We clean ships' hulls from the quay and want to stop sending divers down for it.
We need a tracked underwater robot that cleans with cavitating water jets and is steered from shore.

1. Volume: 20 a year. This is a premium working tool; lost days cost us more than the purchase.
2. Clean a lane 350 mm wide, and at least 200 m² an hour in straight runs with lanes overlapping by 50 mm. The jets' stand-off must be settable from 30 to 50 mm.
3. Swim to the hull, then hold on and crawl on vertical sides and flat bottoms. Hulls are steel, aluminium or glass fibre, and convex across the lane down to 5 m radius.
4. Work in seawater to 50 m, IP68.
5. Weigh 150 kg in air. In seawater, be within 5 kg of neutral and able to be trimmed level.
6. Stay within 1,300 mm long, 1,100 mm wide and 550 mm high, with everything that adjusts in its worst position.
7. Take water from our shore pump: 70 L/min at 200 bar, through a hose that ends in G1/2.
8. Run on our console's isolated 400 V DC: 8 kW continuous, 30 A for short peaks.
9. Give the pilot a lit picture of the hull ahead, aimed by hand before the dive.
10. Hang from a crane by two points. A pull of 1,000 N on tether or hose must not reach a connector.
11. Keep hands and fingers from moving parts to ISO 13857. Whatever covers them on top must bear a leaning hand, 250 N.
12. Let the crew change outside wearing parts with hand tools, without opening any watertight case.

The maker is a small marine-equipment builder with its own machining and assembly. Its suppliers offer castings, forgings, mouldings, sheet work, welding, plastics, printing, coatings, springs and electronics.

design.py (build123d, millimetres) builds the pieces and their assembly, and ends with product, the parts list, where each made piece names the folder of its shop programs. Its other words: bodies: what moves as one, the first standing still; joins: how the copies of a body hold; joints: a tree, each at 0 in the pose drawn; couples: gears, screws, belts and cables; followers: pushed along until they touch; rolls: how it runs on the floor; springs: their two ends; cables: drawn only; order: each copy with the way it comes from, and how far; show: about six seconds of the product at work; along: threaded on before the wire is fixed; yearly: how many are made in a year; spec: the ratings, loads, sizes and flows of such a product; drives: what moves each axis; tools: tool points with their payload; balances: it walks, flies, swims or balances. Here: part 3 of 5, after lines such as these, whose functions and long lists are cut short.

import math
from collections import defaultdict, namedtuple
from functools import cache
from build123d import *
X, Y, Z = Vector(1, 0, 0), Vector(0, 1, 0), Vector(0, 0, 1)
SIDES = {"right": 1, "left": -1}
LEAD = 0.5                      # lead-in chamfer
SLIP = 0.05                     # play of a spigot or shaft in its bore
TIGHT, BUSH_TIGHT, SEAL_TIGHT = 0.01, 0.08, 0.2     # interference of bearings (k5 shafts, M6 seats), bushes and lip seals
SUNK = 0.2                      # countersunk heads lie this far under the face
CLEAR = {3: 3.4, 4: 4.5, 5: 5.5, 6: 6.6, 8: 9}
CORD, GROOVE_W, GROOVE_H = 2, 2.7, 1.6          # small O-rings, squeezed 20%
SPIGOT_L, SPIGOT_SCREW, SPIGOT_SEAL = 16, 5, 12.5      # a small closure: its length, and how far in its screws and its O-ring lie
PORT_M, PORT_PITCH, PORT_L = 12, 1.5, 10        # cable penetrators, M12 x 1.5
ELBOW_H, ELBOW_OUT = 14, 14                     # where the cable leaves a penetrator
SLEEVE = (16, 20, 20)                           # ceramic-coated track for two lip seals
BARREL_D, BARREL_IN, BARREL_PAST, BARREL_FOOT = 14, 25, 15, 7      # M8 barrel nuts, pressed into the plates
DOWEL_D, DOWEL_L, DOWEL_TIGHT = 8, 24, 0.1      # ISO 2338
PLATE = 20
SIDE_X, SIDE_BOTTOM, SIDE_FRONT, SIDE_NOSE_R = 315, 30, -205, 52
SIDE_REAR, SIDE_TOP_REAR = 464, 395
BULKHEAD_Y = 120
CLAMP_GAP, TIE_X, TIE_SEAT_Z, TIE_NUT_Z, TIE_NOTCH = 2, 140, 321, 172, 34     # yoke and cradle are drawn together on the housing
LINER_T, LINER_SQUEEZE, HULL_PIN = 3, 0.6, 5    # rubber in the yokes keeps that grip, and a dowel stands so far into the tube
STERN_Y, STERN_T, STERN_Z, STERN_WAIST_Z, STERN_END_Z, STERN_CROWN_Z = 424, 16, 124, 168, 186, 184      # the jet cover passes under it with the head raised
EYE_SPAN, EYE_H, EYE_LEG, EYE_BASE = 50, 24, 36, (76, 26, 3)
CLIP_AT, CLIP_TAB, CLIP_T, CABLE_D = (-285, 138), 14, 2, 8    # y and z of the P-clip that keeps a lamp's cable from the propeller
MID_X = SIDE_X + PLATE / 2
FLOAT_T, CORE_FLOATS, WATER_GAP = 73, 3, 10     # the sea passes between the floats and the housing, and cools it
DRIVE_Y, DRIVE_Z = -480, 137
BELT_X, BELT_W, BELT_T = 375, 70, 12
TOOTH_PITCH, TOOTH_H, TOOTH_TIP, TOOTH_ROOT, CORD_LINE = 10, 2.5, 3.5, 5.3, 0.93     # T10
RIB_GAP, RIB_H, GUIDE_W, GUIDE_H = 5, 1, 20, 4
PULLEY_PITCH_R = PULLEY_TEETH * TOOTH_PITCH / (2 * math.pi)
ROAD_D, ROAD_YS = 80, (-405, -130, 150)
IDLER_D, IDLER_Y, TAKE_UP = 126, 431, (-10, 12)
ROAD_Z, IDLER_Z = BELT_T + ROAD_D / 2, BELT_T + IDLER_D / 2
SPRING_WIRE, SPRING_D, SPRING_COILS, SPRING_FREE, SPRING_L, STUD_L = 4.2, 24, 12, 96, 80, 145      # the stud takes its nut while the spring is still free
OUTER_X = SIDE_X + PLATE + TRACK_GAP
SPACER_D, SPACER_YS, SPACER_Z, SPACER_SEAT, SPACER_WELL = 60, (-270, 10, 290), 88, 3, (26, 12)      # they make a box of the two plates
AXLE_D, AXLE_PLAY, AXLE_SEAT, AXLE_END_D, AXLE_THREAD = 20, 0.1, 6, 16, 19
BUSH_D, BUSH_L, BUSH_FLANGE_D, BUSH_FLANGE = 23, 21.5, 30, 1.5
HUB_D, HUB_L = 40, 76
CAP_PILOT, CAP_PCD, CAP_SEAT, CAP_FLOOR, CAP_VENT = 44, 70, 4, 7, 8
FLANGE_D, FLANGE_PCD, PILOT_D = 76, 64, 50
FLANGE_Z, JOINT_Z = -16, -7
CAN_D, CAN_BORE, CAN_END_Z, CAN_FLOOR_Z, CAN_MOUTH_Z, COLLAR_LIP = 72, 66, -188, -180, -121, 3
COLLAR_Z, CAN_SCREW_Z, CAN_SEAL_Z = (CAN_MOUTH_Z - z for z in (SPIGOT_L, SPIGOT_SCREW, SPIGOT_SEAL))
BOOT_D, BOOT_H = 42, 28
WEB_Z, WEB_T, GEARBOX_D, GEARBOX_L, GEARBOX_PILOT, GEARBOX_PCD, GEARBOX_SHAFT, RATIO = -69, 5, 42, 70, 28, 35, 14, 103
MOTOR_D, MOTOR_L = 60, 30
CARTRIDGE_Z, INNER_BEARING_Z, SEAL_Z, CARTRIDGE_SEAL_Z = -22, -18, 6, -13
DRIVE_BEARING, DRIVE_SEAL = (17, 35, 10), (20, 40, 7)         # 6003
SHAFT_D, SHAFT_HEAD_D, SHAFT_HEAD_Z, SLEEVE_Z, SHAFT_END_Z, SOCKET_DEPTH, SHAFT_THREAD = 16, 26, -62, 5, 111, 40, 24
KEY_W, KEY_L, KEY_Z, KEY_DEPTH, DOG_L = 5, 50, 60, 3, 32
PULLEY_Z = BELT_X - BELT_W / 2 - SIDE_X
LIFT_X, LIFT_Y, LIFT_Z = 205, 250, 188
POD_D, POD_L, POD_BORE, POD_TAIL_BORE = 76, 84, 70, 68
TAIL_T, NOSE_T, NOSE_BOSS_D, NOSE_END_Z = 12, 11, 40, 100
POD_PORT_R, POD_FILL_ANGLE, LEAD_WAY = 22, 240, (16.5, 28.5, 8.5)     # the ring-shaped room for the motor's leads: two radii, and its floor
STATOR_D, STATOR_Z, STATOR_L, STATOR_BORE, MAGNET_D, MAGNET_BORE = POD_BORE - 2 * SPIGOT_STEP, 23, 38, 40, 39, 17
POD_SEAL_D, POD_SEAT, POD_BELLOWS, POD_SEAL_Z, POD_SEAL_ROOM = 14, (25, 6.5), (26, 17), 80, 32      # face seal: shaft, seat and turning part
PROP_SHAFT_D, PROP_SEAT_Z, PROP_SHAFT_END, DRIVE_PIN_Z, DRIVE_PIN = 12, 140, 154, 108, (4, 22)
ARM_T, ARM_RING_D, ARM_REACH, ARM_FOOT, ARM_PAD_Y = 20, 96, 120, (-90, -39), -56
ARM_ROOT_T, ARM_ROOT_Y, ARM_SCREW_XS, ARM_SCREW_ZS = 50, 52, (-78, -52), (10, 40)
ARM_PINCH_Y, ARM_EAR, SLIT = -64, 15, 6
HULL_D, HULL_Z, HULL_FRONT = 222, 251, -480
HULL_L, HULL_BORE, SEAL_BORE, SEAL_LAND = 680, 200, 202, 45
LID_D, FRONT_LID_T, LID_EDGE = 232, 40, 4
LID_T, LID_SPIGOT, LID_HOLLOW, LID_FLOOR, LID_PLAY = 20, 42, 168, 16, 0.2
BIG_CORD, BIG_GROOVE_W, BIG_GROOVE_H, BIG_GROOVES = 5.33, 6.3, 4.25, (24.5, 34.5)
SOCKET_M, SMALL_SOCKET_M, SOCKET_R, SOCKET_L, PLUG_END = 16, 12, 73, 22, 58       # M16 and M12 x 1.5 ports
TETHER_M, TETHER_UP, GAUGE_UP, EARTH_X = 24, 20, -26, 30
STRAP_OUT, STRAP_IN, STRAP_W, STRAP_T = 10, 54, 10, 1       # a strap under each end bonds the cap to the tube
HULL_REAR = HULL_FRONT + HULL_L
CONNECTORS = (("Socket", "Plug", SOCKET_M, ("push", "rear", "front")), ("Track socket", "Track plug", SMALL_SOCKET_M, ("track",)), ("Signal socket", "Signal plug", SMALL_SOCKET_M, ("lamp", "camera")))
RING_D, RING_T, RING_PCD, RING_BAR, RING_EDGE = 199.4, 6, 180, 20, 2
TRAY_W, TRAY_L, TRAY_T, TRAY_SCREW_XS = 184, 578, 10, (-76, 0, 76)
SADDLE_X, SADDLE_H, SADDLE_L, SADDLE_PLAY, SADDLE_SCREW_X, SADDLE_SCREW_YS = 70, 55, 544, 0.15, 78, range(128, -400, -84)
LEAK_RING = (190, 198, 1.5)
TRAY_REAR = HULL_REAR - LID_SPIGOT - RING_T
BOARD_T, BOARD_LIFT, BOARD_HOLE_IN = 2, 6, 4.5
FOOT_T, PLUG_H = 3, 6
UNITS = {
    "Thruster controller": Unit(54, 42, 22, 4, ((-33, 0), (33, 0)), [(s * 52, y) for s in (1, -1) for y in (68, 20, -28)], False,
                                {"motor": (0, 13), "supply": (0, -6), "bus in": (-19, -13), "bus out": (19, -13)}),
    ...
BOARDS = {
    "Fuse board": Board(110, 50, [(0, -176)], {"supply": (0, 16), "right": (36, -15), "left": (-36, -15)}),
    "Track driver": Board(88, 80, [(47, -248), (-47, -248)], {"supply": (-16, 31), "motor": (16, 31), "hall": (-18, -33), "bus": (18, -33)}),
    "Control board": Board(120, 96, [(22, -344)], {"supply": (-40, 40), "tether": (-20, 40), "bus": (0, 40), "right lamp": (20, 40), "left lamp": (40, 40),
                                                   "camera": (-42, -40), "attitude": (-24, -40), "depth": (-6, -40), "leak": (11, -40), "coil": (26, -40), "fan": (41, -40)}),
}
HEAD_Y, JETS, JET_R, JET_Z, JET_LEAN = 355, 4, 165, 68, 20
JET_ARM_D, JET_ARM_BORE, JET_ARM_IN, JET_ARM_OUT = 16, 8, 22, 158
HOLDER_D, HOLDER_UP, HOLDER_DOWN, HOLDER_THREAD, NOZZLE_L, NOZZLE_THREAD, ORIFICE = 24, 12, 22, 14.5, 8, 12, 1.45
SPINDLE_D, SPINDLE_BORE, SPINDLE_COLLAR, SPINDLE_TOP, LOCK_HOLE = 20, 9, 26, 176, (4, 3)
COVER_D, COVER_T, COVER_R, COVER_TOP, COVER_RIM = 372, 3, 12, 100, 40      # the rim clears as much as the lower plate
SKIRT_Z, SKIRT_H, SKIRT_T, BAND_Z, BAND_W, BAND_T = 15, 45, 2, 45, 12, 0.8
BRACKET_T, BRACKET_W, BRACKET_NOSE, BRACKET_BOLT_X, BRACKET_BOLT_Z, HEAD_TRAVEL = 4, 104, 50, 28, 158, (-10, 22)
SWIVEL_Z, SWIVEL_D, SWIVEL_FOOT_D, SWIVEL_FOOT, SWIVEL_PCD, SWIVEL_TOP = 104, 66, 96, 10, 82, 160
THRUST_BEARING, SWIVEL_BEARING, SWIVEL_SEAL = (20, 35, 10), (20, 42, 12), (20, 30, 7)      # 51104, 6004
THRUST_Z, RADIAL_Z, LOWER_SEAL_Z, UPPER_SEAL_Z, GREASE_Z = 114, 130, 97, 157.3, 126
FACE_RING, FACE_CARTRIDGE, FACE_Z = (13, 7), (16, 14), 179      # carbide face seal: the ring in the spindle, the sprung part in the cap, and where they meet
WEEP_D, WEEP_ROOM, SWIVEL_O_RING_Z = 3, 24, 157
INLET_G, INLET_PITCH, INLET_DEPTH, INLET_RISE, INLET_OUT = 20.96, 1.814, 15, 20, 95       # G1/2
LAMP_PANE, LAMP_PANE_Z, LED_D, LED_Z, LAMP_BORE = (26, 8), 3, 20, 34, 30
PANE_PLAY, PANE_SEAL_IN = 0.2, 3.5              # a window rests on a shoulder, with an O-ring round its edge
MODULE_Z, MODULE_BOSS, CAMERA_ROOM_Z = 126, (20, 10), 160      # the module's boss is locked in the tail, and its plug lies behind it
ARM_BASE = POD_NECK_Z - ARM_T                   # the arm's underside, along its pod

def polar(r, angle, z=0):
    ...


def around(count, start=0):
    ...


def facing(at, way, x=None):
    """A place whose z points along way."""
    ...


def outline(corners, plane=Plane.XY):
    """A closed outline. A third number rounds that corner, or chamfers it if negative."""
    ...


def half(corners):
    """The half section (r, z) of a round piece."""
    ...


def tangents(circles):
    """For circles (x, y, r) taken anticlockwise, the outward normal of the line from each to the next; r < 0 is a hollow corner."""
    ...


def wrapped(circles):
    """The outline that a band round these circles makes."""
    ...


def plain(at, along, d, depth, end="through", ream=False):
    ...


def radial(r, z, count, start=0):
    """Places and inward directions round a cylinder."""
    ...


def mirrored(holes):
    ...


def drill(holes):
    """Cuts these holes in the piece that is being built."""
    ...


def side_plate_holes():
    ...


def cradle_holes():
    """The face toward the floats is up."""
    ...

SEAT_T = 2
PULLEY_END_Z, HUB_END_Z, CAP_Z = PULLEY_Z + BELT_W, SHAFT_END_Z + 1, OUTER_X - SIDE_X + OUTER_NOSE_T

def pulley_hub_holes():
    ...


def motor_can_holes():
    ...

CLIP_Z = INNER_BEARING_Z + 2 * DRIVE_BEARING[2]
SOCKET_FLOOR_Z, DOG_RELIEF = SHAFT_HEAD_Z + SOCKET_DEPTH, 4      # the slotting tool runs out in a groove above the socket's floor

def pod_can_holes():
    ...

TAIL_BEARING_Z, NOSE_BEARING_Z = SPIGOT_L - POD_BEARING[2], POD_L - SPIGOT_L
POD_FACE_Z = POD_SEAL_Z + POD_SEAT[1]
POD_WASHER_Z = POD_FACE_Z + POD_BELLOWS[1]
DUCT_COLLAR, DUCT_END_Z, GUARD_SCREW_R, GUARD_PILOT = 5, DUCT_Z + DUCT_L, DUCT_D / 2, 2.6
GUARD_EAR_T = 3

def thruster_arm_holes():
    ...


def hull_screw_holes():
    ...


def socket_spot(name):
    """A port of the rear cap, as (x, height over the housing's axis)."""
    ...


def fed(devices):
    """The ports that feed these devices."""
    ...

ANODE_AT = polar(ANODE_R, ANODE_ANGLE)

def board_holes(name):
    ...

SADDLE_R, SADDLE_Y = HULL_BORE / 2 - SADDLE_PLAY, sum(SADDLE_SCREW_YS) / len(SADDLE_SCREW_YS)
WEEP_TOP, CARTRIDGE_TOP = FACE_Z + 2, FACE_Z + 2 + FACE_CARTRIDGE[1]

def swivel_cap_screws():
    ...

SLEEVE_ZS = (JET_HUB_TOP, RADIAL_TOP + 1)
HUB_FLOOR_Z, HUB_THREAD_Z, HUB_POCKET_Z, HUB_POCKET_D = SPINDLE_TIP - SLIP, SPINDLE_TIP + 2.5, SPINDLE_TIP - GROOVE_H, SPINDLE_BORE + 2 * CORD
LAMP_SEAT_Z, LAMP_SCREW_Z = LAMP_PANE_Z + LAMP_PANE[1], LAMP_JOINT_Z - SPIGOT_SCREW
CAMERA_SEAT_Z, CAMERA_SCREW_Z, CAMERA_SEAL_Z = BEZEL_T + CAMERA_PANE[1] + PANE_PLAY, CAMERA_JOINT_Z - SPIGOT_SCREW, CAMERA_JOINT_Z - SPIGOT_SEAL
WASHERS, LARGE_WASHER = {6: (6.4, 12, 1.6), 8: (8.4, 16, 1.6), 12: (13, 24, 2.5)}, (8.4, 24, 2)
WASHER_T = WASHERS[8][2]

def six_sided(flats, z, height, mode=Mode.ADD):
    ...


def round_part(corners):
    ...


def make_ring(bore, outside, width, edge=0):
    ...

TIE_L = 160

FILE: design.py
def make_tie_screw():
    """DIN 6921 M8: its flange spreads the load on the polypropylene."""
    with BuildPart() as piece:
        revolve(half([(0, -TIE_L), (4, -TIE_L, -0.8), (4, 0), (9, 0), (9, 1.2), (6.4, 2.4), (6.4, 8), (0, 8)]), Axis.Z)
        six_sided(13, 1, 6.6)
    return piece.part


def make_lock_nut(m):
    flats, body, height = {6: (10, 5.2, 7), 8: (13, 6.8, 9.2)}[m]
    with BuildPart() as piece:
        revolve(half([(0, 0), (flats / 2 - 0.1, 0), (flats / 2 - 0.1, body), (0.47 * flats, body), (0.4 * flats, height), (0, height)]), Axis.Z)
        six_sided(flats, 0.4, body - 0.8)
        Cylinder(m / 2, 3 * height, mode=Mode.SUBTRACT)
    return piece.part


def make_wing_nut():
    with BuildPart() as piece:
        revolve(half([(0, 0), (6, 0), (4.8, 7.8), (0, 7.8)]), Axis.Z)
        for s in (1, -1):
            extrude(outline([(s * 3.5, 2.8), (s * 5.5, 2.8), (s * 11.6, 7.4, 4), (s * 15.4, 14.6, 1.6), (s * 10, 15.8, 2), (s * 3.5, 7.8)], Plane.XZ), amount=1.2, both=True)
        Cylinder(3, 40, mode=Mode.SUBTRACT)
    return piece.part


def make_barrel_nut():
    """Its slotted end lies just under the plate's face."""
    r, top = BARREL_D / 2, PLATE / 2 - SUNK
    with BuildPart() as piece:
        revolve(half([(0, -BARREL_FOOT), (r, -BARREL_FOOT, -LEAD), (r, top, -LEAD), (0, top)]), Axis.Z)
        Cylinder(4, 2 * BARREL_D, rotation=(0, 90, 0), mode=Mode.SUBTRACT)
        with Locations((0, 0, top)):
            Box(BARREL_D, 1.6, 4, mode=Mode.SUBTRACT)
    return piece.part


def make_pin(d, length, edge, start=0):
    return round_part([(0, start), (d / 2, start, -edge), (d / 2, start + length, -edge), (0, start + length)])


def make_socket_plug(m, length, key):
    """A set screw or a taper plug, with its top face at z = 0."""
    with BuildPart() as piece:
        revolve(half([(0, -length), (m / 2, -length, -m / 8), (m / 2, 0, -m / 12), (0, 0)]), Axis.Z)
        six_sided(key, -length / 2.5, length, Mode.SUBTRACT)
    return piece.part


def make_tapping_screw():
    return round_part([(0, -13), (0.35, -13), (1.75, -10.2), (1.75, 0), (3.3, 0), (3.3, 2.9, 1.5), (0, 2.9)])


def make_yoke_liner():
    """Drawn in the yoke's place, as it would be unsqueezed."""
    inner = HULL_D / 2 - LINER_SQUEEZE
    with BuildPart() as piece:
        with BuildSketch():
            with Locations((0, HULL_Z)):
                Circle(inner + LINER_T)
                Circle(inner, mode=Mode.SUBTRACT)
            with Locations((0, HULL_Z + CLAMP_GAP)):
                Rectangle(2 * HULL_D, HULL_D, align=(Align.CENTER, Align.MIN), mode=Mode.INTERSECT)
        extrude(amount=PLATE)
    return piece.part


def make_sleeve():
    bore, outside, length = SLEEVE
    return round_part([(bore / 2, 0), (outside / 2 - 0.6, 0), (outside / 2, 1.6), (outside / 2, length - 1.6), (outside / 2 - 0.6, length), (bore / 2, length)])


def make_seal_bellows():
    """The turning part of a thruster's face seal: its ring at z = 0, then bellows and spring."""
    (outside, length), grip = POD_BELLOWS, (POD_SEAL_D - SEAL_TIGHT) / 2
    return round_part([(grip + 1, 0), (grip + 4, 0), (grip + 4, 2), (outside / 2, 2), (outside / 2, length - 3), (grip + 4, length), (grip, length), (grip, length - 6), (grip + 1, length - 7)])


def make_face_cartridge():
    seat, nose = FACE_CARTRIDGE[0] / 2 + TIGHT, FACE_RING[0] / 2
    return round_part([(SPINDLE_BORE / 2, FACE_Z), (nose, FACE_Z), (nose, WEEP_TOP), (seat, WEEP_TOP), (seat, CARTRIDGE_TOP, -LEAD), (SPINDLE_BORE / 2, CARTRIDGE_TOP)])


SKIRT_BORE = COVER_D + 2 * COVER_T


def make_skirt_band():
    """It squeezes the skirt by 20%."""
    inner = SKIRT_BORE / 2 + 0.8 * SKIRT_T
    with BuildPart() as piece:
        revolve(half([(inner, 0), (inner + BAND_T, 0), (inner + BAND_T, BAND_W), (inner, BAND_W)]), Axis.Z)
        with BuildSketch(Plane.XZ):
            with Locations((inner + 6, BAND_W / 2)):
                Circle(5.7)
        extrude(amount=12, both=True)
    return piece.part


def make_lifting_eye():
    """An M8 U-bolt with its welded plate."""
    length, width, thick = EYE_BASE
    leg = EYE_SPAN / 2
    with BuildPart() as piece:
        with BuildLine(Plane.XZ):
            FilletPolyline([(-leg, -EYE_LEG), (-leg, EYE_H), (leg, EYE_H), (leg, -EYE_LEG)], radius=18)
        with BuildSketch(Plane.XY.offset(-EYE_LEG)):
            with Locations((-leg, 0)):
                Circle(4)
        sweep()
        with BuildSketch():
            SlotOverall(length, width)
        extrude(amount=thick)
    return piece.part


def make_o_ring(bore, cord=CORD):
    with BuildPart() as piece:
        Torus((bore + cord) / 2, cord / 2)
    return piece.part


def make_bearing_ring(size, inner):
    bore, outside, width = size
    race = bore + 0.32 * (outside - bore)
    return make_ring(bore, race, width, 0.3) if inner else make_ring(race + 0.6, outside, width, 0.3)


def make_lip_seal(size):
    """Its open side, with the lip, is at z = width."""
    bore, outside, width = size
    r, out = bore / 2, (outside + SEAL_TIGHT) / 2
    return round_part([(r + 0.8, 0), (out, 0, -LEAD), (out, width, -0.3), (out - 1.6, width), (out - 1.6, 2), (r + 2.4, 2), (r + 2.4, width - 1), (r + 0.8, width - 1), (r, width - 2), (r, width - 3)])


def make_circlip(bore, outside, thick):
    with BuildPart() as piece:
        with BuildSketch():
            Circle(outside / 2)
            Circle(bore / 2, mode=Mode.SUBTRACT)
            Rectangle(outside, bore / 6, align=(Align.MIN, Align.CENTER), mode=Mode.SUBTRACT)
        extrude(amount=thick)
    return piece.part


def make_bush():
    return round_part([(AXLE_D / 2, -BUSH_L + BUSH_FLANGE), (BUSH_D / 2, -BUSH_L + BUSH_FLANGE, -LEAD), (BUSH_D / 2, 0), (BUSH_FLANGE_D / 2, 0), (BUSH_FLANGE_D / 2, BUSH_FLANGE), (AXLE_D / 2, BUSH_FLANGE, -LEAD)])


def make_key():
    with BuildPart() as piece:
        with BuildSketch(Plane.YZ):
            SlotOverall(KEY_L - 0.2, KEY_W, rotation=90)
        extrude(amount=KEY_W)
    return piece.part


BELT_CORD = TOOTH_H + CORD_LINE
BELT_WHEELS = [(DRIVE_Y, DRIVE_Z, PULLEY_PITCH_R - BELT_CORD), (ROAD_YS[0], ROAD_Z, ROAD_D / 2), (IDLER_Y, IDLER_Z, IDLER_D / 2)]

def belt_run():
    """The belt's pitch length, and a function for the point so far along it and so high over the tooth tips."""
    normals, legs = tangents(BELT_WHEELS), []
    for k, (y, z, r) in enumerate(BELT_WHEELS):
        ny, nz, nr = BELT_WHEELS[(k + 1) % 3]
        legs.append(((normals[k] - normals[k - 1]) % math.tau * (r + BELT_CORD), y, z, r, normals[k - 1], True))
        legs.append((math.sqrt((ny - y) ** 2 + (nz - z) ** 2 - (nr - r) ** 2), y, z, r, normals[k], False))
    length, nose = sum(leg[0] for leg in legs), (math.pi - normals[-1]) % math.tau * PULLEY_PITCH_R

    def point(s, lift):
        s = (s + nose) % length
        for run, y, z, r, a, bent in legs:
            if s <= run:
                a, on = (a + s / (r + BELT_CORD), 0) if bent else (a, s)
                return y + (r + lift) * math.cos(a) - on * math.sin(a), z + (r + lift) * math.sin(a) + on * math.cos(a)
            s -= run
    return length, point


BELT_TEETH = round(belt_run()[0] / TOOTH_PITCH)


def make_belt():
    """Endless, toothed inside, with a centre guide and a cover ribbed across; drawn as (y, z)."""
    length, point = belt_run()
    middles = [(k + 0.5) * length / BELT_TEETH for k in range(BELT_TEETH)]
    teeth = [point(s + u, lift) for s in middles for u, lift in ((-TOOTH_ROOT / 2, TOOTH_H), (-TOOTH_TIP / 2, 0.05), (TOOTH_TIP / 2, 0.05), (TOOTH_ROOT / 2, TOOTH_H))]
    ribs = [point(s + u, lift) for s in middles for u, lift in ((-RIB_GAP / 2, BELT_T), (0, BELT_T - RIB_H), (RIB_GAP / 2, BELT_T))]
    with BuildPart() as piece:
        extrude(Face(Wire.make_polygon(ribs), [Wire.make_polygon(teeth)]), amount=BELT_W / 2, both=True)
        with BuildSketch():
            add(wrapped([(y, z, r + TOOTH_H + 1) for y, z, r in BELT_WHEELS]))
            add(wrapped([(y, z, r - GUIDE_H) for y, z, r in BELT_WHEELS]), mode=Mode.SUBTRACT)
        extrude(amount=GUIDE_W / 2, both=True)
    return piece.part


GEARBOX_BACK = WEB_Z - GEARBOX_L
GEARBOX_HOLES = [polar(GEARBOX_PCD / 2, a, WEB_Z) for a in around(4, 45)]


def make_gearbox_case():
    r, pilot = GEARBOX_D / 2, (GEARBOX_PILOT - SLIP) / 2
    with BuildPart() as piece:
        revolve(half([(5, GEARBOX_BACK), (r, GEARBOX_BACK), (r, WEB_Z, -LEAD), (pilot, WEB_Z), (pilot, WEB_Z + 3, -0.3), (8.5, WEB_Z + 3), (8.5, WEB_Z - 15), (18, WEB_Z - 15), (18, GEARBOX_BACK + 3), (5, GEARBOX_BACK + 3)]), Axis.Z)
        drill([plain(at, -Z, 4, 8, "flat") for at in GEARBOX_HOLES])
    return piece.part


def make_gearbox_output():
    r, end = (GEARBOX_SHAFT - SLIP) / 2, SOCKET_FLOOR_Z - 2
    with BuildPart() as piece:
        revolve(half([(0, GEARBOX_BACK + 15), (4.3, GEARBOX_BACK + 15), (4.3, GEARBOX_BACK + 3.1), (17.5, GEARBOX_BACK + 3.1), (17.5, WEB_Z - 15.2), (8.45, WEB_Z - 15.2), (8.45, WEB_Z + 3), (r, WEB_Z + 3), (r, end, -LEAD), (0, end)]), Axis.Z)
        with Locations((GEARBOX_SHAFT / 2 - KEY_DEPTH, 0, end - 2.5)):
            Box(KEY_W, KEY_W, DOG_L, align=(Align.MIN, Align.CENTER, Align.MAX))
    return piece.part


MOTOR_PLUG, STATOR_PLUG = Vector(-20, -6, GEARBOX_BACK - MOTOR_L - 3), polar(23, 140, 14)      # where each motor's lead is plugged in


def make_motor_stator():
    back, r = GEARBOX_BACK - MOTOR_L, MOTOR_D / 2
    with BuildPart() as piece:
        revolve(half([(0, back), (r, back, -1), (r, GEARBOX_BACK, -1), (4.05, GEARBOX_BACK), (4.05, GEARBOX_BACK - 3), (18, GEARBOX_BACK - 3), (18, back + 4), (0, back + 4)]), Axis.Z)
        with Locations(MOTOR_PLUG):
            Box(8, 12, 7, align=(Align.CENTER, Align.MAX, Align.CENTER))
    return piece.part


def make_motor_rotor():
    back = GEARBOX_BACK - MOTOR_L + 4.2
    return round_part([(0, back), (17.5, back), (17.5, GEARBOX_BACK - 3.2), (4, GEARBOX_BACK - 3.2), (4, GEARBOX_BACK + 14), (0, GEARBOX_BACK + 14)])


def make_pod_stator():
    r, bore, end, coil = (STATOR_D - SLIP) / 2, STATOR_BORE / 2, STATOR_Z + STATOR_L, 5
    with BuildPart() as piece:
        revolve(half([(bore + 1, STATOR_Z - coil, 1), (r - 3, STATOR_Z - coil, 2), (r - 3, STATOR_Z), (r, STATOR_Z, -LEAD), (r, end), (r - 3, end), (r - 3, end + coil, 2), (bore + 1, end + coil, 1),
                      (bore + 1, end), (bore, end), (bore, STATOR_Z), (bore + 1, STATOR_Z)]), Axis.Z)
        with BuildSketch(Plane.XY.offset(STATOR_Z)):
            with PolarLocations(bore, 12):
                Rectangle(1.6, 2)
        extrude(amount=STATOR_L, mode=Mode.SUBTRACT)
        with Locations(facing(STATOR_PLUG, Z, Vector(STATOR_PLUG.X, STATOR_PLUG.Y))):
            Box(8, 14, 9)
    return piece.part


def make_elbow():
    """A potted right-angle cable penetrator; it is turned to its cable's way, along x, and set there by its lock nut."""
    with BuildPart() as piece:
        revolve(half([(3.5, -PORT_L), (PORT_M / 2, -PORT_L, -LEAD), (PORT_M / 2, 0), (8, 0), (8, ELBOW_H + 8, 4), (0, ELBOW_H + 8), (0, -2), (3.5, -2)]), Axis.Z)
        six_sided(17, 0, 5)
        with Locations((0, 0, ELBOW_H)):
            Cylinder(6.5, ELBOW_OUT, rotation=(0, 90, 0), align=(Align.CENTER, Align.CENTER, Align.MIN))
    return piece.part


BOOT_OUT = BOOT_D / 2 + 3


def make_drive_boot():
    """The same for a track drive, moulded into a black dome."""
    wall = CAN_FLOOR_Z - CAN_END_Z
    with BuildPart() as piece:
        revolve(half([(4, -wall), (PORT_M / 2, -wall, -LEAD), (PORT_M / 2, 0), (BOOT_D / 2, 0, -1), (BOOT_D / 2, BOOT_H, BOOT_D / 2 - 3), (0, BOOT_H), (0, -2), (4, -2)]), Axis.Z)
        with Locations((0, 0, ELBOW_H)):
            Cylinder(6.5, BOOT_OUT, rotation=(0, 90, 0), align=(Align.CENTER, Align.CENTER, Align.MIN))
    return piece.part


def make_socket(m):
    """A bulkhead connector: the thread in the cap, a hexagon, and the thread for the plug's sleeve."""
    with BuildPart() as piece:
        revolve(half([(0, -LID_FLOOR - 2), (m / 2, -LID_FLOOR - 2, -LEAD), (m / 2, 0), (m / 2 + 1, 0), (m / 2 + 1, SOCKET_L, -LEAD), (m / 2 - 2, SOCKET_L), (m / 2 - 2, SOCKET_L - 8), (0, SOCKET_L - 8)]), Axis.Z)
        six_sided(m + 6, 0, 9)
    return piece.part


def make_plug(m):
    r = m / 2
    return round_part([(0, SOCKET_L - 7), (r - 2.1, SOCKET_L - 7), (r - 2.1, SOCKET_L), (r + 1, SOCKET_L), (r + 1, SOCKET_L - 11), (r + 3.5, SOCKET_L - 11, -1), (r + 3.5, SOCKET_L + 14, -1.5), (r, SOCKET_L + 14), (5.5, PLUG_END), (0, PLUG_END)])


def make_port_fitting(height):
    """The vent plug and the depth sensor."""
    with BuildPart() as piece:
        revolve(half([(0, -LID_FLOOR - 2), (SOCKET_M / 2, -LID_FLOOR - 2, -LEAD), (SOCKET_M / 2, 0), (SOCKET_M / 2, height, -1), (2, height), (2, height - 3), (0, height - 3)]), Axis.Z)
        six_sided(SOCKET_M + 6, 0, 8)
    return piece.part


ANODE_SEAT = 8


def make_anode():
    return round_part([(CLEAR[6] / 2, 0), (13.5, 0), (12, 16, 2), (6, 16), (6, ANODE_SEAT), (CLEAR[6] / 2, ANODE_SEAT)])


def make_unit(name):
    unit = UNITS[name]
    with BuildPart() as piece:
        with BuildSketch():
            RectangleRounded(max(unit.w, *(2 * abs(u) + 10 for u, _ in unit.feet)), max(unit.l, *(2 * abs(v) + 10 for _, v in unit.feet)), 2)
            with Locations(list(unit.feet)):
                Circle(CLEAR[unit.screw] / 2, mode=Mode.SUBTRACT)
        extrude(amount=FOOT_T)
        with BuildSketch():
            RectangleRounded(unit.w, unit.l, 2)
        extrude(amount=unit.h)
        with BuildSketch(Plane.XY.offset(unit.h)):
            with Locations(list(unit.plugs.values())):
                Rectangle(12, 11)
        extrude(amount=PLUG_H)
        if name == "Fan":
            with BuildSketch(Plane.XZ):
                with Locations((0, unit.h / 2 + 1)):
                    Circle(unit.w / 2 - 3)
                    Circle(9, mode=Mode.SUBTRACT)
                    with PolarLocations(0, 3, start_angle=30):
                        Rectangle(unit.w, 4, mode=Mode.SUBTRACT)
            extrude(amount=unit.l, both=True, mode=Mode.SUBTRACT)
    return piece.part


def make_bonding_strap():
    """Drawn in a cap's place: it steps down from the cap's rim to the tube."""
    rim, tube, t, ends = -LID_D / 2, -HULL_D / 2, STRAP_T, STRAP_W / 2
    with BuildPart() as piece:
        extrude(outline([(rim, STRAP_OUT + ends), (rim, 0), (tube, -20), (tube, -STRAP_IN - ends), (tube - t, -STRAP_IN - ends), (tube - t, -20), (rim - t, 0), (rim - t, STRAP_OUT + ends)], Plane.YZ), amount=ends, both=True)
        drill([plain((0, y - t, z), Y, CLEAR[4], t) for y, z in ((rim, STRAP_OUT), (tube, -STRAP_IN))])
    return piece.part


LUG_T, LUG_BARREL = 1, (9, 10)      # the earth lug's thickness, and where its barrel ends


def make_earth_lug():
    up, height = LUG_BARREL
    with BuildPart() as piece:
        with BuildSketch():
            with Locations((0, up / 2)):
                SlotCenterToCenter(up, 8, rotation=90)
            Circle(2.15, mode=Mode.SUBTRACT)
        extrude(amount=LUG_T)
        with BuildSketch():
            with Locations((0, up)):
                Circle(2.5)
        extrude(amount=height)
    return piece.part


CLIP_R = CABLE_D / 2 + 0.2 + CLIP_T


def make_cable_clip():
    """A P-clip; it lies on z = 0, its screw at the origin, and the cable runs along x."""
    with BuildPart() as piece:
        with BuildSketch(Plane.YZ):
            with Locations((-CLIP_TAB, CLIP_R)):
                Circle(CLIP_R)
            add(outline([(-CLIP_TAB, 0), (6, 0), (6, CLIP_T), (-CLIP_TAB, CLIP_T)]))
            with Locations((-CLIP_TAB, CLIP_R)):
                Circle(CLIP_R - CLIP_T, mode=Mode.SUBTRACT)
        extrude(amount=6, both=True)
        Cylinder(CLEAR[5] / 2, 3 * CLIP_T, mode=Mode.SUBTRACT)
    return piece.part


def make_nozzle():
    with BuildPart() as piece:
        revolve(half([(3, NOZZLE_THREAD), (PORT_M / 2, NOZZLE_THREAD, -LEAD), (PORT_M / 2, 0), (PORT_M / 2, -NOZZLE_L, -LEAD), (2.5, -NOZZLE_L), (ORIFICE / 2, 3 - NOZZLE_L), (ORIFICE / 2, 6 - NOZZLE_L), (3, 1)]), Axis.Z)
        six_sided(17, -7, 7)
        revolve(half([(0, -NOZZLE_L), (2.5, -NOZZLE_L), (ORIFICE / 2, 3 - NOZZLE_L), (ORIFICE / 2, 6 - NOZZLE_L), (3, 1), (0, 1)]), Axis.Z, mode=Mode.SUBTRACT)
    return piece.part


def make_inlet():
    """A swivel elbow, G1/2 at both ends; the hose leaves along x."""
    bore, along = 6, dict(rotation=(0, 90, 0), align=(Align.CENTER, Align.CENTER, Align.MIN))
    with BuildPart() as piece:
        revolve(half([(0, -12), (INLET_G / 2, -12, -1), (INLET_G / 2, 0), (13, 0), (13, INLET_RISE + 13, 6), (0, INLET_RISE + 13)]), Axis.Z)
        six_sided(30, 0, 7)
        with Locations((0, 0, INLET_RISE)):
            Cylinder(12, INLET_OUT, **along)
        with Locations((INLET_OUT - 24, 0, INLET_RISE)):
            Cylinder(15, 24, **along)
        drill([plain((0, 0, -12), Z, 2 * bore + 1, 12 + INLET_RISE + bore + 1, "flat"), *[plain((INLET_OUT, 0, INLET_RISE), -X, d, depth, "flat") for d, depth in ((2 * bore, INLET_OUT), (INLET_G, INLET_DEPTH))]])
    return piece.part


LED_PLUG_Z, MODULE_PLUG_Z = LED_Z + 14, MODULE_Z + MODULE_BOSS[1] + 4


def make_led():
    r, front = LED_D / 2, LAMP_SEAT_Z + 1
    return round_part([(0, front + 12), (3, front + 12), (r - 1, front), (r, front), (r, LED_Z, -LEAD), (4, LED_Z), (4, LED_Z + 8, -LEAD), (3, LED_Z + 8), (3, LED_PLUG_Z), (0, LED_PLUG_Z)])


def make_camera_module():
    front, boss, end = CAMERA_SEAT_Z + 1, (MODULE_BOSS[0] - SLIP) / 2, MODULE_Z + MODULE_BOSS[1]
    return round_part([(0, front + 1), (8, front + 2), (8, front), (10.5, front), (10.5, front + 20), (18, front + 20, -2), (18, MODULE_Z, -1), (boss, MODULE_Z), (boss, end, -LEAD), (4, end), (4, MODULE_PLUG_Z), (0, MODULE_PLUG_Z)])


def make_pane(size):
    r, thick = (size[0] - PANE_PLAY) / 2, size[1]
    return round_part([(0, 0), (r, 0, -0.3), (r, thick, -0.3), (0, thick)])


# ================================================================ where each copy sits, and the order in which it goes in
PLACES, BODIES, JOINS, CABLES, SCREWS = defaultdict(list), {"frame": []}, [], [], {}
JOINTS, COUPLES, FOLLOWERS, DRIVES, WHEELS, SPRINGS, HANDS, AXLES, SPACERS = [], [], [], [], [], [], {}, {}, {}
HERE, STANDARDS = Location(), {"cap": "ISO4762", "hex": "ISO4017", "countersunk": "ISO10642"}
listed = lambda v: [round(c, 4) for c in Vector(v)]


def barrel_nut_of(screw):
    piece, number = screw.rsplit("-", 1)
    within = (PLACES[piece][int(number) - 1] * Pos(0, 0, -PLATE - BARREL_IN)).position
    return f"Barrel nut-{min(range(len(PLACES['Barrel nut'])), key=lambda k: (PLACES['Barrel nut'][k].position - within).length) + 1}"


class Group:
    """A sub-assembly with coordinates of its own; it notes its copies and its steps."""

    def __init__(self, name, at=HERE, body="frame"):
        self.name, self.at, self.body, self.steps = name, at, body, []

    def point(self, p):
        return (self.at * Pos(Vector(p))).position

    def way(self, v):
        return self.point(v) - self.at.position

    def copy(self, piece, place=HERE, body=None):
        PLACES[piece].append(self.at * place)
        name = f"{piece}-{len(PLACES[piece])}"
        BODIES.setdefault(body or self.body, []).append(name)
        return name

    def step(self, names, way=None, travel=0, **words):
        self.steps.append({"put": names, **({"from": listed(self.way(way)), "travel": travel} if way else {}), **words})

    def put(self, piece, place=HERE, way=None, travel=0, body=None, **words):
        """One copy, or a list of them that come the same way."""
        names = [self.copy(piece, p, body) for p in (place if isinstance(place, list) else [place])]
        self.step(names, way, travel, **words)
        return names if isinstance(place, list) else names[0]

    def screws(self, kind, m, length, seats, body=None, locked=None, aside=None):
        """Screws at (point, direction that they point in); kind is "cap", "hex" or "countersunk"; locked: the copy in which threadlocker holds them, or True for the barrel nut on each one's line;
        aside: from where they are brought before their holes."""
        piece, ways, names = f"{kind.capitalize()} screw M{m}x{length}", defaultdict(list), []
        SCREWS[piece] = {"bought": f"{STANDARDS[kind]} M{m}x{length}", "material": "stainless steel 316", "finish": "stainless steel"}
        for at, way in seats:
            ways[tuple(listed(way))].append(facing(Vector(at) + Vector(way) * SUNK * (kind == "countersunk"), -Vector(way)))
        for way, places in ways.items():
            if aside:
                names += self.put(piece, places, body=body, path=[listed(self.way(Vector(way) * -(length + 2))), listed(self.way(aside))])
            else:
                names += self.put(piece, places, -Vector(way), length + 2, body)
        JOINS.extend([name, barrel_nut_of(name) if locked is True else locked, "glue"] for name in names if locked)
        return names

    def bearing(self, name, z, way, travel, body, seat=None, shaft=None, outer=None):
        rings = [self.copy(f"{name} outer ring", Pos(0, 0, z), outer), self.copy(f"{name} inner ring", Pos(0, 0, z), body)]
        self.step(rings, way, travel)
        if seat:
            JOINS.append([rings[0], seat, "press"])
        if shaft:
            JOINS.append([rings[1], shaft, "press"])
        return rings

    def barrel_nuts(self, host, place, holes, thick=PLATE):
        """Presses a barrel nut, from the nearer face, into each screw's edge hole of the host at that place."""
        for h in (h for h in holes if (h.d, h.end) == (CLEAR[8], "point")):
            way = Z if h.at.Z >= thick / 2 else -Z
            nut = self.put("Barrel nut", place * facing(h.at + h.along * (h.depth - BARREL_PAST), way, h.along), Group("", place).way(way), PLATE)
            JOINS.append([nut, host, "press"])

    def dowels(self, host, place, holes, inside=DOWEL_L / 2):
        """Presses a dowel so far into each tight hole of the host at that place, or right through it."""
        for h in (h for h in holes if h.ream or h.d == DOWEL_D - DOWEL_TIGHT):
            depth = h.depth if h.end == "through" else inside
            JOINS.append([self.put("Dowel", place * facing(h.at + h.along * depth, -h.along), Group("", place).way(-h.along), depth + 2), host, "press"])

    def fit(self, group, way=None, travel=0, **words):
        self.steps.append({"group": group.name, "steps": group.steps})
        self.step([f"@{group.name}"], way, travel, **words)

    def hinge(self, name, on="frame", at=(0, 0, 0), axis=Z, **words):
        JOINTS.append({"name": name, "type": "hinge", "on": on, "moves": name, "at": listed(self.point(at)), "axis": listed(self.way(axis)), **words})


def seats(holes):
    return [(h.at, h.along) for h in holes if h.sink]


def cable(d, points, bodies=("frame", "frame"), finish="black rubber"):
    """A cable along these corners, each rounded with a little over three diameters; its first point is on bodies[0]."""
    points = [Vector(p) for p in points]
    ways = [(b - a).normalized() for a, b in zip(points, points[1:])]
    through = [(points[0], ways[0])]
    for corner, before, after in zip(points[1:], ways, ways[1:]):
        reach = 3.15 * d * math.tan(math.radians(before.get_angle(after)) / 2)
        through += [(corner - before * reach, before), (corner + after * reach, after)]
    through.append((points[-1], ways[-1]))
    through = [t for k, t in enumerate(through) if k in (0, len(through) - 1) or min((t[0] - through[k - 1][0]).length, (t[0] - points[-1]).length) > 1]
    CABLES.append({"d": d, "finish": finish, "through": [[bodies[k > 0], listed(p), listed(w)] for k, (p, w) in enumerate(through)]})


def slack(group, d, start, end, r, turns, last, body):
    """Two leads with enough to spare to be plugged before their case is shut: they wind about the axis between two heights, and run on to last."""
    close = 0.55 * d
    for phase, finish in zip(around(2), ("red rubber", "black rubber")):
        at = lambda t: polar(close + (r - close) * math.sin(math.pi * t) ** 2, phase + 360 * turns * t, start + (end - start) * t)
        points = [(at(k / 12), (at(k / 12 + 0.001) - at(k / 12 - 0.001)).normalized()) for k in range(13)] + [(polar(close, phase, last), Z)]
        CABLES.append({"d": d, "finish": finish, "through": [[body, listed(group.point(p)), listed(group.way(-w))] for p, w in points[::-1]]})


OUTLETS = {}


def elbow(group, name, place, way, piece="Penetrator", out=ELBOW_OUT):
    """The penetrator of a device; notes where its cable starts. It is fitted while its cap is loose, and its lead is then plugged in."""
    group.put(piece, place, way, PORT_L + 2)
    port = Group("", group.at * place)
    OUTLETS[name] = (port.point((out, 0, ELBOW_H)), port.way(X))
    return port.point((0, 0, -2))


def build_drive(side):
    s, body, rotor = SIDES[side], f"{side} track", f"{side} motor"
    at = facing((s * SIDE_X, DRIVE_Y, DRIVE_Z), X * s, Y)
    output = Group(f"{side} output", at, body)
    shaft = output.put("Output shaft")
    rings = [output.bearing("Output bearing", INNER_BEARING_Z + k * DRIVE_BEARING[2], Z, 135, body, shaft=shaft, outer="frame")[0] for k in range(2)]
    output.put("Shaft circlip 17", Pos(0, 0, CLIP_Z), Z, 112)
    JOINS.append([output.put("Seal sleeve", Pos(0, 0, SLEEVE_Z), Z, 110), shaft, "glue"])

    head = Group(f"{side} cartridge", at)
    cartridge = head.put("Cartridge")
    head.fit(output, Z, 85)
    JOINS.extend([ring, cartridge, "press"] for ring in rings)
    head.put("Bore circlip 35", Pos(0, 0, CLIP_Z), Z, 112)
    for k in range(2):
        JOINS.append([head.put("Output lip seal", Pos(0, 0, SEAL_Z + k * DRIVE_SEAL[2]), Z, 110), cartridge, "press"])
    head.put("O-ring 39x2", Pos(0, 0, CARTRIDGE_SEAL_Z), -Z, 55)

    can = Group(f"{side} can", at)
    can.put("Motor can")
    gland = elbow(can, body, facing((0, 0, CAN_END_Z), -Z, X), -Z, "Drive boot", BOOT_OUT)
    loop = [(0, 0), (0, -24.5), (25, -24.5), (25, 20), (MOTOR_PLUG.X, 20), (MOTOR_PLUG.X, MOTOR_PLUG.Y)]
    cable(4, [gland, *(can.point((x, y, MOTOR_PLUG.Z)) for x, y in loop)])

    drive = Group(f"{side} drive", at)
    tube = drive.put("Gear tube")
    unit = [drive.copy("Gearbox case"), drive.copy("Gearbox output", HERE, body), drive.copy("Track motor stator"), drive.copy("Track motor rotor", HERE, rotor)]
    drive.step(unit, -Z, 120)
    drive.screws("cap", 4, 10, [(p + Z * WEB_T, -Z) for p in GEARBOX_HOLES], locked=unit[0])
    drive.fit(head, Z, 60)
    for a in around(6, 30):
        drive.screws("cap", 4, 14, [(polar(FLANGE_PCD / 2, a, FLANGE_Z), Z)], locked=cartridge, aside=polar(40, a))
    drive.put("O-ring 60x2", Pos(0, 0, CAN_SEAL_Z), -Z, 45)
    drive.fit(can, -Z, 60)
    drive.screws("countersunk", 3, 8, seats(motor_can_holes()), locked=tube)
    drive.hinge(body, axis=Z * s)
    drive.hinge(rotor, axis=Z * s)
    COUPLES.append({"follows": rotor, "drive": body, "ratio": RATIO, "between": [unit[3], unit[1]], "unit": True})
    # 0.36 N m x 103 x 0.7 = 26 N m, and the driver's current limit gives 30; on a hull the belt slips at 18 or less
    # 3430 rpm / 103 = 200 degrees a second = 12 m/min
    DRIVES.append({"joint": body, "by": unit[2:], "rated": 25, "peak": 30, "speed": 200, "brake": False})
    return drive, tube, shaft


def build_wheel(name, piece, at, on="frame"):
    wheel = Group(name, at, name)
    rim = wheel.put(piece)
    for way in (Z, -Z):
        JOINS.append([wheel.put("Wheel bush", facing(way * (HUB_L / 2), way), way, BUSH_L + 2), rim, "press"])
    wheel.hinge(name, on)
    return wheel, rim


def plate_place(s, x):
    """The place of a plate that stands along the robot, its outer face outward."""
    return facing((s * x, 0, 0), X * s, Y * s)


def build_side(side):
    s = SIDES[side]
    wall, place = Group(f"{side} wall"), plate_place(s, SIDE_X)
    plate, holes = wall.put(f"{side.capitalize()} side plate", place), side_plate_holes() if s > 0 else mirrored(side_plate_holes())
    wall.barrel_nuts(plate, place, holes)
    wall.dowels(plate, place, holes)
    SPACERS[side] = wall.put("Track spacer", [facing((s * BELT_X, y, SPACER_Z), X) for y in SPACER_YS], X * s, 10)
    wall.screws("countersunk", 8, 120, [((s * SIDE_X, y, SPACER_Z), X * s) for y in SPACER_YS])
    tab = Vector(s * SIDE_X, CLIP_AT[0], CLIP_AT[1] + CLIP_TAB)
    wall.put("Cable clip", facing(tab, X * -s, Y * -s), X * -s, 10)
    wall.screws("cap", 5, 16, [(tab - X * (s * CLIP_T), X * s)])
    for y in ROAD_YS:
        AXLES[side, y] = wall.put("Road axle", facing((s * BELT_X, y, ROAD_Z), X), X * s, 10)
        wall.screws("countersunk", 8, 30, [((s * SIDE_X, y, ROAD_Z), X * s)], locked=AXLES[side, y])
    return wall


def fit_track(robot, side):
    s, body = SIDES[side], f"{side} track"
    (drive, tube, shaft), out = build_drive(side), X * s
    robot.fit(drive, -out, 120)
    robot.screws("countersunk", 5, 35, [(drive.point(polar(FLANGE_PCD / 2, a, PLATE)), -out) for a in around(6)], locked=tube)
    robot.put("Pulley key", drive.at * Pos(SHAFT_D / 2 - KEY_DEPTH, 0, KEY_Z), Y, 8, body)
    sprocket = Group(f"{side} pulley", drive.at, body)
    pulley = sprocket.put("Drive pulley", Pos(0, 0, PULLEY_Z))
    sprocket.put("Pulley hub", HERE, Z, 75)
    sprocket.screws("countersunk", 5, 25, seats(pulley_hub_holes()))
    robot.fit(sprocket, out, 90)
    robot.put("Large washer", drive.at * Pos(0, 0, HUB_END_Z), out, 5, body)
    robot.screws("hex", 8, 25, [(drive.point((0, 0, HUB_END_Z + LARGE_WASHER[2])), -out)], body, shaft)
    slab = robot.put("Track float", facing((s * BELT_X - FLOAT_T / 2, 0, 0), X, Y), out, 105)
    JOINS.extend([slab, spacer, "press"] for spacer in SPACERS[side])
    wheels = {}
    for k, y in enumerate(ROAD_YS, 1):
        wheel, wheels[f"{side} road wheel {k}"] = build_wheel(f"{side} road wheel {k}", "Road wheel", facing((s * BELT_X, y, ROAD_Z), X))
        robot.fit(wheel, out, 90)
    idler = facing((s * BELT_X, IDLER_Y, IDLER_Z), X, Y)
    take_up = f"{side} take-up"
    axle = robot.put("Idler axle", idler, out, 25, take_up)
    JOINTS.append({"name": take_up, "type": "slide", "on": "frame", "moves": take_up, "at": listed(idler.position), "axis": listed(Y), "range": list(TAKE_UP)})
    wheel, wheels[f"{side} idler"] = build_wheel(f"{side} idler", "Idler", idler, take_up)
    robot.fit(wheel, out, 105)
    belt = robot.put("Belt", facing((s * BELT_X, 0, 0), X, Y), in_place="wound")
    COUPLES.extend({"follows": name, "drive": body, "between": [rim, pulley], "belt": belt} for name, rim in wheels.items())
    WHEELS.append([f"{side} road wheel 1", wheels[f"{side} road wheel 1"]])

    robot.put(f"{side.capitalize()} outer plate", plate_place(s, OUTER_X), out, 25)
    robot.put("Hub cap", drive.at * Pos(0, 0, CAP_Z), out, 25)
    robot.screws("cap", 5, 16, [(drive.point(polar(CAP_PCD / 2, a, CAP_Z + CAP_SEAT)), -out) for a in around(3, 60)])
    for y in ROAD_YS:
        robot.screws("countersunk", 8, 30, [((s * (OUTER_X + PLATE), y, ROAD_Z), -out)], locked=AXLES[side, y])
    wells = [Vector(s * (OUTER_X + PLATE - SPACER_WELL[1]), y, SPACER_Z) for y in SPACER_YS]
    robot.put("Large washer", [facing(p, out) for p in wells], out, 15)
    robot.put("Lock nut M8", [facing(p + out * LARGE_WASHER[2], out) for p in wells], out, 13)
    # each nut is run up its stud until the spring is 80 long
    for x in (MID_X, OUTER_X + PLATE / 2):
        at = lambda y: Vector(s * x, y, IDLER_Z)
        near, far = SIDE_REAR + SEAT_T, SIDE_REAR + SEAT_T + SPRING_L
        JOINS.append([robot.put("Spring stud", facing(at(IDLER_Y - AXLE_END_D / 2 + STUD_L), Y), Y, 45, take_up), axle, "glue"])
        robot.put("Spring seat", facing(at(SIDE_REAR), Y), Y, 105)
        spring = robot.put("Take-up spring", facing(at(near), Y), Y, 105)
        robot.put("Spring seat", facing(at(far + SEAT_T), -Y), Y, 33, take_up)
        robot.put("Lock nut M6", facing(at(far + SEAT_T), Y), Y, 25, take_up)
        SPRINGS.append({"copy": spring, "from": ["frame", listed(at(near))], "to": [take_up, listed(at(far))]})


def build_thruster(name, at, arm, flip, hand, ducted=False):
    """A thruster in its arm; at is the pod's place, arm that of its clamp, and flip is -1 for the mirrored arm.
    The pod is tested with air and then filled nine tenths with oil."""
    body = f"{name} propeller"
    tail = Group(f"{name} tail", at)
    rear_cap = tail.put("Pod tail")
    tail.put("O-ring 62x2", Pos(0, 0, SPIGOT_SEAL), Z, 8)
    gland = elbow(tail, name, facing((POD_PORT_R, 0, -TAIL_T), -Z, X), -Z)
    cable(4, [gland, *(tail.point(polar(r, a, STATOR_PLUG.Z)) for r, a in ((POD_PORT_R, 0), (26, 52), (26, 97), (24, 123)))])

    nose = Group(f"{name} nose", at)
    cap = nose.put("Pod nose")
    nose.put("O-ring 64x2", Pos(0, 0, POD_L - SPIGOT_SEAL), -Z, 8)

    rotor = Group(f"{name} rotor", at, body)
    shaft = rotor.put("Propeller shaft")
    magnets = rotor.put("Pod rotor", Pos(0, 0, STATOR_Z), Z, 135)
    JOINS.append([magnets, shaft, "glue"])
    # the outer rings slide into the caps, find their own place, and are then held by retaining compound
    for z, way, travel, seat in ((TAIL_BEARING_Z, -Z, 12, rear_cap), (NOSE_BEARING_Z, Z, 90, cap)):
        JOINS.append([rotor.bearing("Pod bearing", z, way, travel, body, shaft=shaft, outer="frame")[0], seat, "glue"])

    pod = Group(f"{name} pod", at)
    can = pod.put("Pod can")
    stator = pod.put("Pod stator", HERE, Z, 78)
    JOINS.append([stator, can, "glue"])
    pod.fit(tail, -Z, 20)
    pod.screws("countersunk", 3, 8, seats(pod_can_holes())[:3], locked=rear_cap)
    pod.fit(rotor, Z, 80)
    pod.fit(nose, Z, 90)
    if ducted:
        pod.put("Duct", HERE, Z, 90)
        pod.screws("cap", 3, 14, radial(POD_D / 2 + DUCT_COLLAR - 0.85, POD_L - SPIGOT_SCREW, 3, 60), locked=cap)
    else:
        pod.screws("countersunk", 3, 10, seats(pod_can_holes())[3:], locked=cap)
    seal = [pod.copy("Pod seal seat", Pos(0, 0, POD_SEAL_Z)), pod.copy("Pod seal bellows", Pos(0, 0, POD_FACE_Z), body)]
    pod.step(seal, Z, 78)
    JOINS.extend([[seal[0], cap, "press"], [seal[1], shaft, "press"]])
    pod.put("Washer M12", Pos(0, 0, POD_WASHER_Z), Z, 55, body)
    JOINS.append([pod.put("Drive pin", facing((-DRIVE_PIN[1] / 2, 0, DRIVE_PIN_Z), X), X, 20, body), shaft, "press"])
    pod.put("Taper plug", facing(polar(POD_PORT_R, POD_FILL_ANGLE, -TAIL_T), -Z), -Z, 10)
    pod.put(f"{hand} propeller", HERE, Z, 62, body)
    pod.put("Washer M8", Pos(0, 0, PROP_SEAT_Z), Z, 30, body)
    pod.put("Lock nut M8", Pos(0, 0, PROP_SEAT_Z + WASHER_T), Z, 30, body)
    if ducted:
        pod.put("Duct guard", HERE, Z, 32)
        pod.put("Guard screw", [Pos(polar(GUARD_SCREW_R, a, DUCT_END_Z + GUARD_EAR_T)) for a in around(3, 30)], Z, 15)
    HANDS[body] = 1 if hand == "Right" else -1
    pod.hinge(body)
    # standing in the water, the propeller takes 2.8 N m and 25 A at 3600 rpm and gives 190 N; the peak takes 36 A
    DRIVES.append({"joint": body, "by": [stator, magnets], "rated": 2.8, "peak": 4, "speed": 21600, "brake": False})

    held, holes = Group(f"{name} thruster", arm), thruster_arm_holes() if flip > 0 else mirrored(thruster_arm_holes())
    clamp = held.put("Thruster arm" if flip > 0 else "Mirrored thruster arm")
    held.barrel_nuts(clamp, HERE, holes, ARM_ROOT_T)
    held.dowels(clamp, HERE, holes)
    held.fit(pod, Z, 90)
    held.screws("cap", 6, 30, [((flip * ARM_EAR, ARM_PINCH_Y, ARM_T / 2), X * -flip)])
    JOINS.append([clamp, can, "clamp"])
    return held


def bulkhead_place(e):
    """The place of the front (e = -1) or rear cradle or yoke, its upper face toward the floats."""
    return facing((0, e * (BULKHEAD_Y + PLATE / 2), 0), Y * -e, X * e)


def build_cradle(end, e):
    """A cradle with its two vertical thrusters; the rear one has the dowel that sets the housing's length and roll."""
    cradle, place = Group(f"{end} cradle"), bulkhead_place(e)
    plate = cradle.put("Cradle", place)
    cradle.barrel_nuts(plate, place, cradle_holes())
    if e > 0:
        cradle.dowels(plate, place, cradle_holes(), DOWEL_L - HULL_PIN)
    for side, s in SIDES.items():
        flip = -s * e
        arm = facing((s * LIFT_X, e * LIFT_Y, LIFT_Z + ARM_BASE), Z, X * -e)
        pod = facing((s * LIFT_X, e * LIFT_Y, LIFT_Z), Z, X * -s)
        cradle.fit(build_thruster(f"{side} {end}", pod, arm, flip, "Right" if flip > 0 else "Left"), Y * e, 20)
        spots = [(s * (LIFT_X + x), e * (BULKHEAD_Y - PLATE / 2), LIFT_Z + ARM_BASE + z) for x in ARM_SCREW_XS for z in ARM_SCREW_ZS]
        cradle.screws("countersunk", 8, 55, [(p, Y * e) for p in spots], locked=True)
    return cradle


TRAY_Z = HULL_Z + TRAY_T / 2
BOARD_Z = TRAY_Z + BOARD_LIFT


def unit_place(name, k=0):
    x, y = UNITS[name].spots[k]
    return facing((x, y, TRAY_Z - TRAY_T), -Z, -X) if UNITS[name].under else Pos(x, y, TRAY_Z)


def plug(name, lead, k=0):
    """Where a lead meets a module or a board."""
    if name in UNITS:
        return (unit_place(name, k) * Pos(*UNITS[name].plugs[lead], UNITS[name].h + PLUG_H)).position
    return Vector(*BOARDS[name].spots[k], BOARD_Z + BOARD_T) + Vector(BOARDS[name].plugs[lead])

def build_housing():
    """Nothing inside is serviced on site: the console resets the breakers. For repair, the top plate and the yokes come off and the housing
    is lifted to a bench, where the vent is opened and three M5 screws jack the rear cap out with the tray on it."""
    rear_place, front_place = facing((0, HULL_REAR, HULL_Z), Y, -X), facing((0, HULL_FRONT, HULL_Z), -Y, X)
    on_cap = lambda x, up, z=LID_T: facing((x, HULL_REAR + z, HULL_Z + up), Y, X)
    tray = Group("tray")
    tray.put("Tray", Pos(0, 0, TRAY_Z - TRAY_T))
    tray.put("Heat saddle", [facing((0, SADDLE_Y, HULL_Z), Z, X * s) for s in (1, -1)], -Z, 10)
    tray.screws("countersunk", 5, 20, [((s * SADDLE_SCREW_X, y, TRAY_Z), -Z) for s in (1, -1) for y in SADDLE_SCREW_YS])
    # a leak probe runs round each ring, 1 from the wall, so that the first water finds one in any attitude
    for end, y, way in (("rear", TRAY_REAR, Y), ("front", TRAY_REAR - TRAY_L, -Y)):
        ring = Group(f"{end} ring", facing((0, y, HULL_Z), way, Z.cross(way)))
        disc = ring.put("Tray ring")
        JOINS.append([ring.put("Leak probe", Pos(0, 0, -LEAK_RING[2]), -Z, 5), disc, "glue"])
        tray.fit(ring, way, 10)
        tray.screws("countersunk", 5, 16, [(Vector(x, y, HULL_Z) + way * RING_T, -way) for x in TRAY_SCREW_XS])

    core = Group("electronics")
    core.put("Rear cap", rear_place)
    for z in BIG_GROOVES:
        core.put("Cap O-ring", rear_place * Pos(0, 0, -z), -Y, LID_SPIGOT - z + 5)
    ports = {(socket, mate): [on_cap(*socket_spot(name)) for name in fed(devices)] for socket, mate, _, devices in CONNECTORS}
    for (socket, _), places in ports.items():
        core.put(socket, places, Y, 20)
    core.put("Tether socket", on_cap(0, TETHER_UP), Y, 20)
    core.put("Depth sensor", on_cap(0, GAUGE_UP), Y, 20)
    core.put("Anode", on_cap(ANODE_AT.X, ANODE_AT.Y), Y, 10)
    core.screws("cap", 6, 16, [(on_cap(ANODE_AT.X, ANODE_AT.Y, LID_T + ANODE_SEAT).position, -Y)])
    earth = on_cap(EARTH_X, 0, LID_T - LID_FLOOR).position
    core.put("Earth lug", facing(earth, -Y, X), -Y, 50)
    core.screws("cap", 4, 8, [(earth - Y * LUG_T, Y)])
    core.fit(tray, -Y, 20)
    for p in (polar(RING_PCD / 2, a) for a in around(4, 45)):
        core.screws("cap", 5, 16, [((p.X, TRAY_REAR, HULL_Z + p.Y), Y)], aside=Z * (1.5 * p.Y))
    for name, unit in UNITS.items():
        up, places = -Z if unit.under else Z, [unit_place(name, k) for k in range(len(unit.spots))]
        core.put(name, places, up, 110)
        core.screws("cap", unit.screw, 10, [((place * Pos(u, v, FOOT_T)).position, -up) for place in places for u, v in unit.feet])
    for name, board in BOARDS.items():
        holes = [Vector(x + u, y + v, TRAY_Z) for x, y in board.spots for u, v in board_holes(name)]
        core.put("Board spacer", [Pos(p) for p in holes], Z, 10)
        core.put(name, [Pos(x, y, BOARD_Z) for x, y in board.spots], Z, 100)
        core.screws("cap", 3, 16, [(p + Z * (BOARD_LIFT + BOARD_T), -Z) for p in holes])

    lid = Group("front lid", front_place)
    lid.put("Front cap")
    for z in BIG_GROOVES:
        lid.put("Cap O-ring", Pos(0, 0, -z), -Z, LID_SPIGOT - z + 5)

    hull, place = Group("housing"), facing((0, HULL_FRONT, HULL_Z), Y, X)
    tube = hull.put("Housing tube", place)
    hull.fit(core, Y, HULL_L - 60)
    hull.fit(lid, -Y, LID_SPIGOT + 5)
    hull.screws("countersunk", 6, 16, [(Group("", place).point(at), Group("", place).way(way)) for at, way in seats(hull_screw_holes())])
    for end in (rear_place, front_place):
        hull.put("Bonding strap", end, -Z, 10)
        hull.screws("cap", 4, 6, [((end * Pos(0, -d / 2 - STRAP_T, z)).position, Z) for d, z in ((LID_D, STRAP_OUT), (HULL_D, -STRAP_IN))])
    hull.put("Vent plug", on_cap(*socket_spot("vent")), Y, 20)
    for (_, mate), places in ports.items():
        hull.put(mate, places, Y, 15)
    return hull, tube


def build_head(beam):
    at, body = Pos(0, HEAD_Y, 0), "jet rotor"
    rotor = Group("rotor", at, body)
    hub = rotor.put("Jet hub")
    # the jets lean so that their recoil turns the rotor anticlockwise from above, which tightens it on the spindle
    holders = [Rot(0, 0, a) * Pos(JET_R, 0, JET_Z) * Rot(-JET_LEAN, 0, 0) for a in around(JETS)]
    for a, place in zip(around(JETS), holders):
        # TIG welds all round
        arm = rotor.put("Jet arm", facing(polar(JET_ARM_IN, a, JET_Z), polar(1, a)), polar(1, a), 12)
        JOINS.extend([[arm, hub, "weld"], [rotor.put("Nozzle holder", place, polar(1, a), 10), arm, "weld"]])
    for place in holders:
        rotor.put("Nozzle", place * Pos(0, 0, -HOLDER_DOWN), Group("", place).way(-Z), NOZZLE_THREAD + 2)
    rotor.put("O-ring 9x2", Pos(0, 0, HUB_POCKET_Z + GROOVE_H / 2), Z, 28)

    cap = Group("swivel top", at, "head")
    lid = cap.put("Swivel cap")
    cap.put("O-ring 38x2", Pos(0, 0, SWIVEL_O_RING_Z), -Z, 8)
    JOINS.append([cap.put("Face seal cartridge", HERE, -Z, 45), lid, "press"])
    for k in (1, 0):
        JOINS.append([cap.put("Swivel lip seal", Pos(0, 0, UPPER_SEAL_Z + k * SWIVEL_SEAL[2]), -Z, 20), lid, "press"])
    cap.put("Bore circlip 30", Pos(0, 0, UPPER_SEAL_Z - 1.2), -Z, 6)

    shaft = Group("spindle", at, body)
    spindle = shaft.put("Spindle")
    thrust = [shaft.copy("Thrust bearing seat", Pos(0, 0, THRUST_Z), "head"), shaft.copy("Thrust bearing washer", Pos(0, 0, THRUST_Z + 7))]
    shaft.step(thrust, -Z, 50)
    JOINS.extend([[thrust[1], spindle, "press"], [shaft.put("Seal sleeve", Pos(0, 0, SLEEVE_ZS[0]), -Z, 42), spindle, "glue"]])

    head = Group("head", at, "head")
    case = head.put("Swivel body")
    for k in (2, 1):
        JOINS.append([head.put("Swivel lip seal", facing((0, 0, LOWER_SEAL_Z + k * SWIVEL_SEAL[2]), -Z), -Z, 18), case, "press"])
    head.fit(shaft, Z, 85)
    for k in range(2):
        head.bearing("Swivel bearing", RADIAL_Z + k * SWIVEL_BEARING[2], Z, 56, body, case, spindle)
    for piece, z in (("Seal sleeve", SLEEVE_ZS[1]), ("Face seal ring", FACE_Z - FACE_RING[1])):
        JOINS.append([head.put(piece, Pos(0, 0, z), Z, 24, body), spindle, "glue"])
    head.fit(cap, Z, 32)
    head.screws("cap", 6, 25, [(h.at, h.along) for h in swivel_cap_screws()], locked=case)
    bracket = head.put("Head bracket", HERE, -Z, 120)
    cover = head.put("Jet cover", HERE, -Z, 30)
    head.screws("cap", 6, 16, [(polar(SWIVEL_PCD / 2, a, COVER_TOP - COVER_T), Z) for a in around(4, 45)], locked=case)
    skirt = head.put("Skirt", Pos(0, 0, SKIRT_Z), in_place="wound")
    JOINS.extend([[skirt, cover, "glue"], [head.put("Skirt band", Pos(0, 0, BAND_Z), -Z, 45), skirt, "clamp"]])
    head.fit(rotor, -Z, 80)
    head.put("Taper plug", facing((0, -SWIVEL_D / 2, GREASE_Z), -Y), -Y, 10)
    JOINTS.append({"name": "head", "type": "slide", "on": "frame", "moves": "head", "at": [0, STERN_Y - STERN_T / 2, BRACKET_BOLT_Z], "axis": listed(Z),
                   "range": list(HEAD_TRAVEL), "holds_by": [bracket, beam]})
    # four orifices pass 70 L/min at 20 MPa; 240 N of recoil x sin 20 x 0.165 m = 14 N m turns it at about 300 rpm against the water's drag
    # it has no brake, so the console loads the pump only while the depth sensor reads over 1 m and the vertical thrusters press the robot on
    head.hinge(body, "head", holds_by="load")
    return head
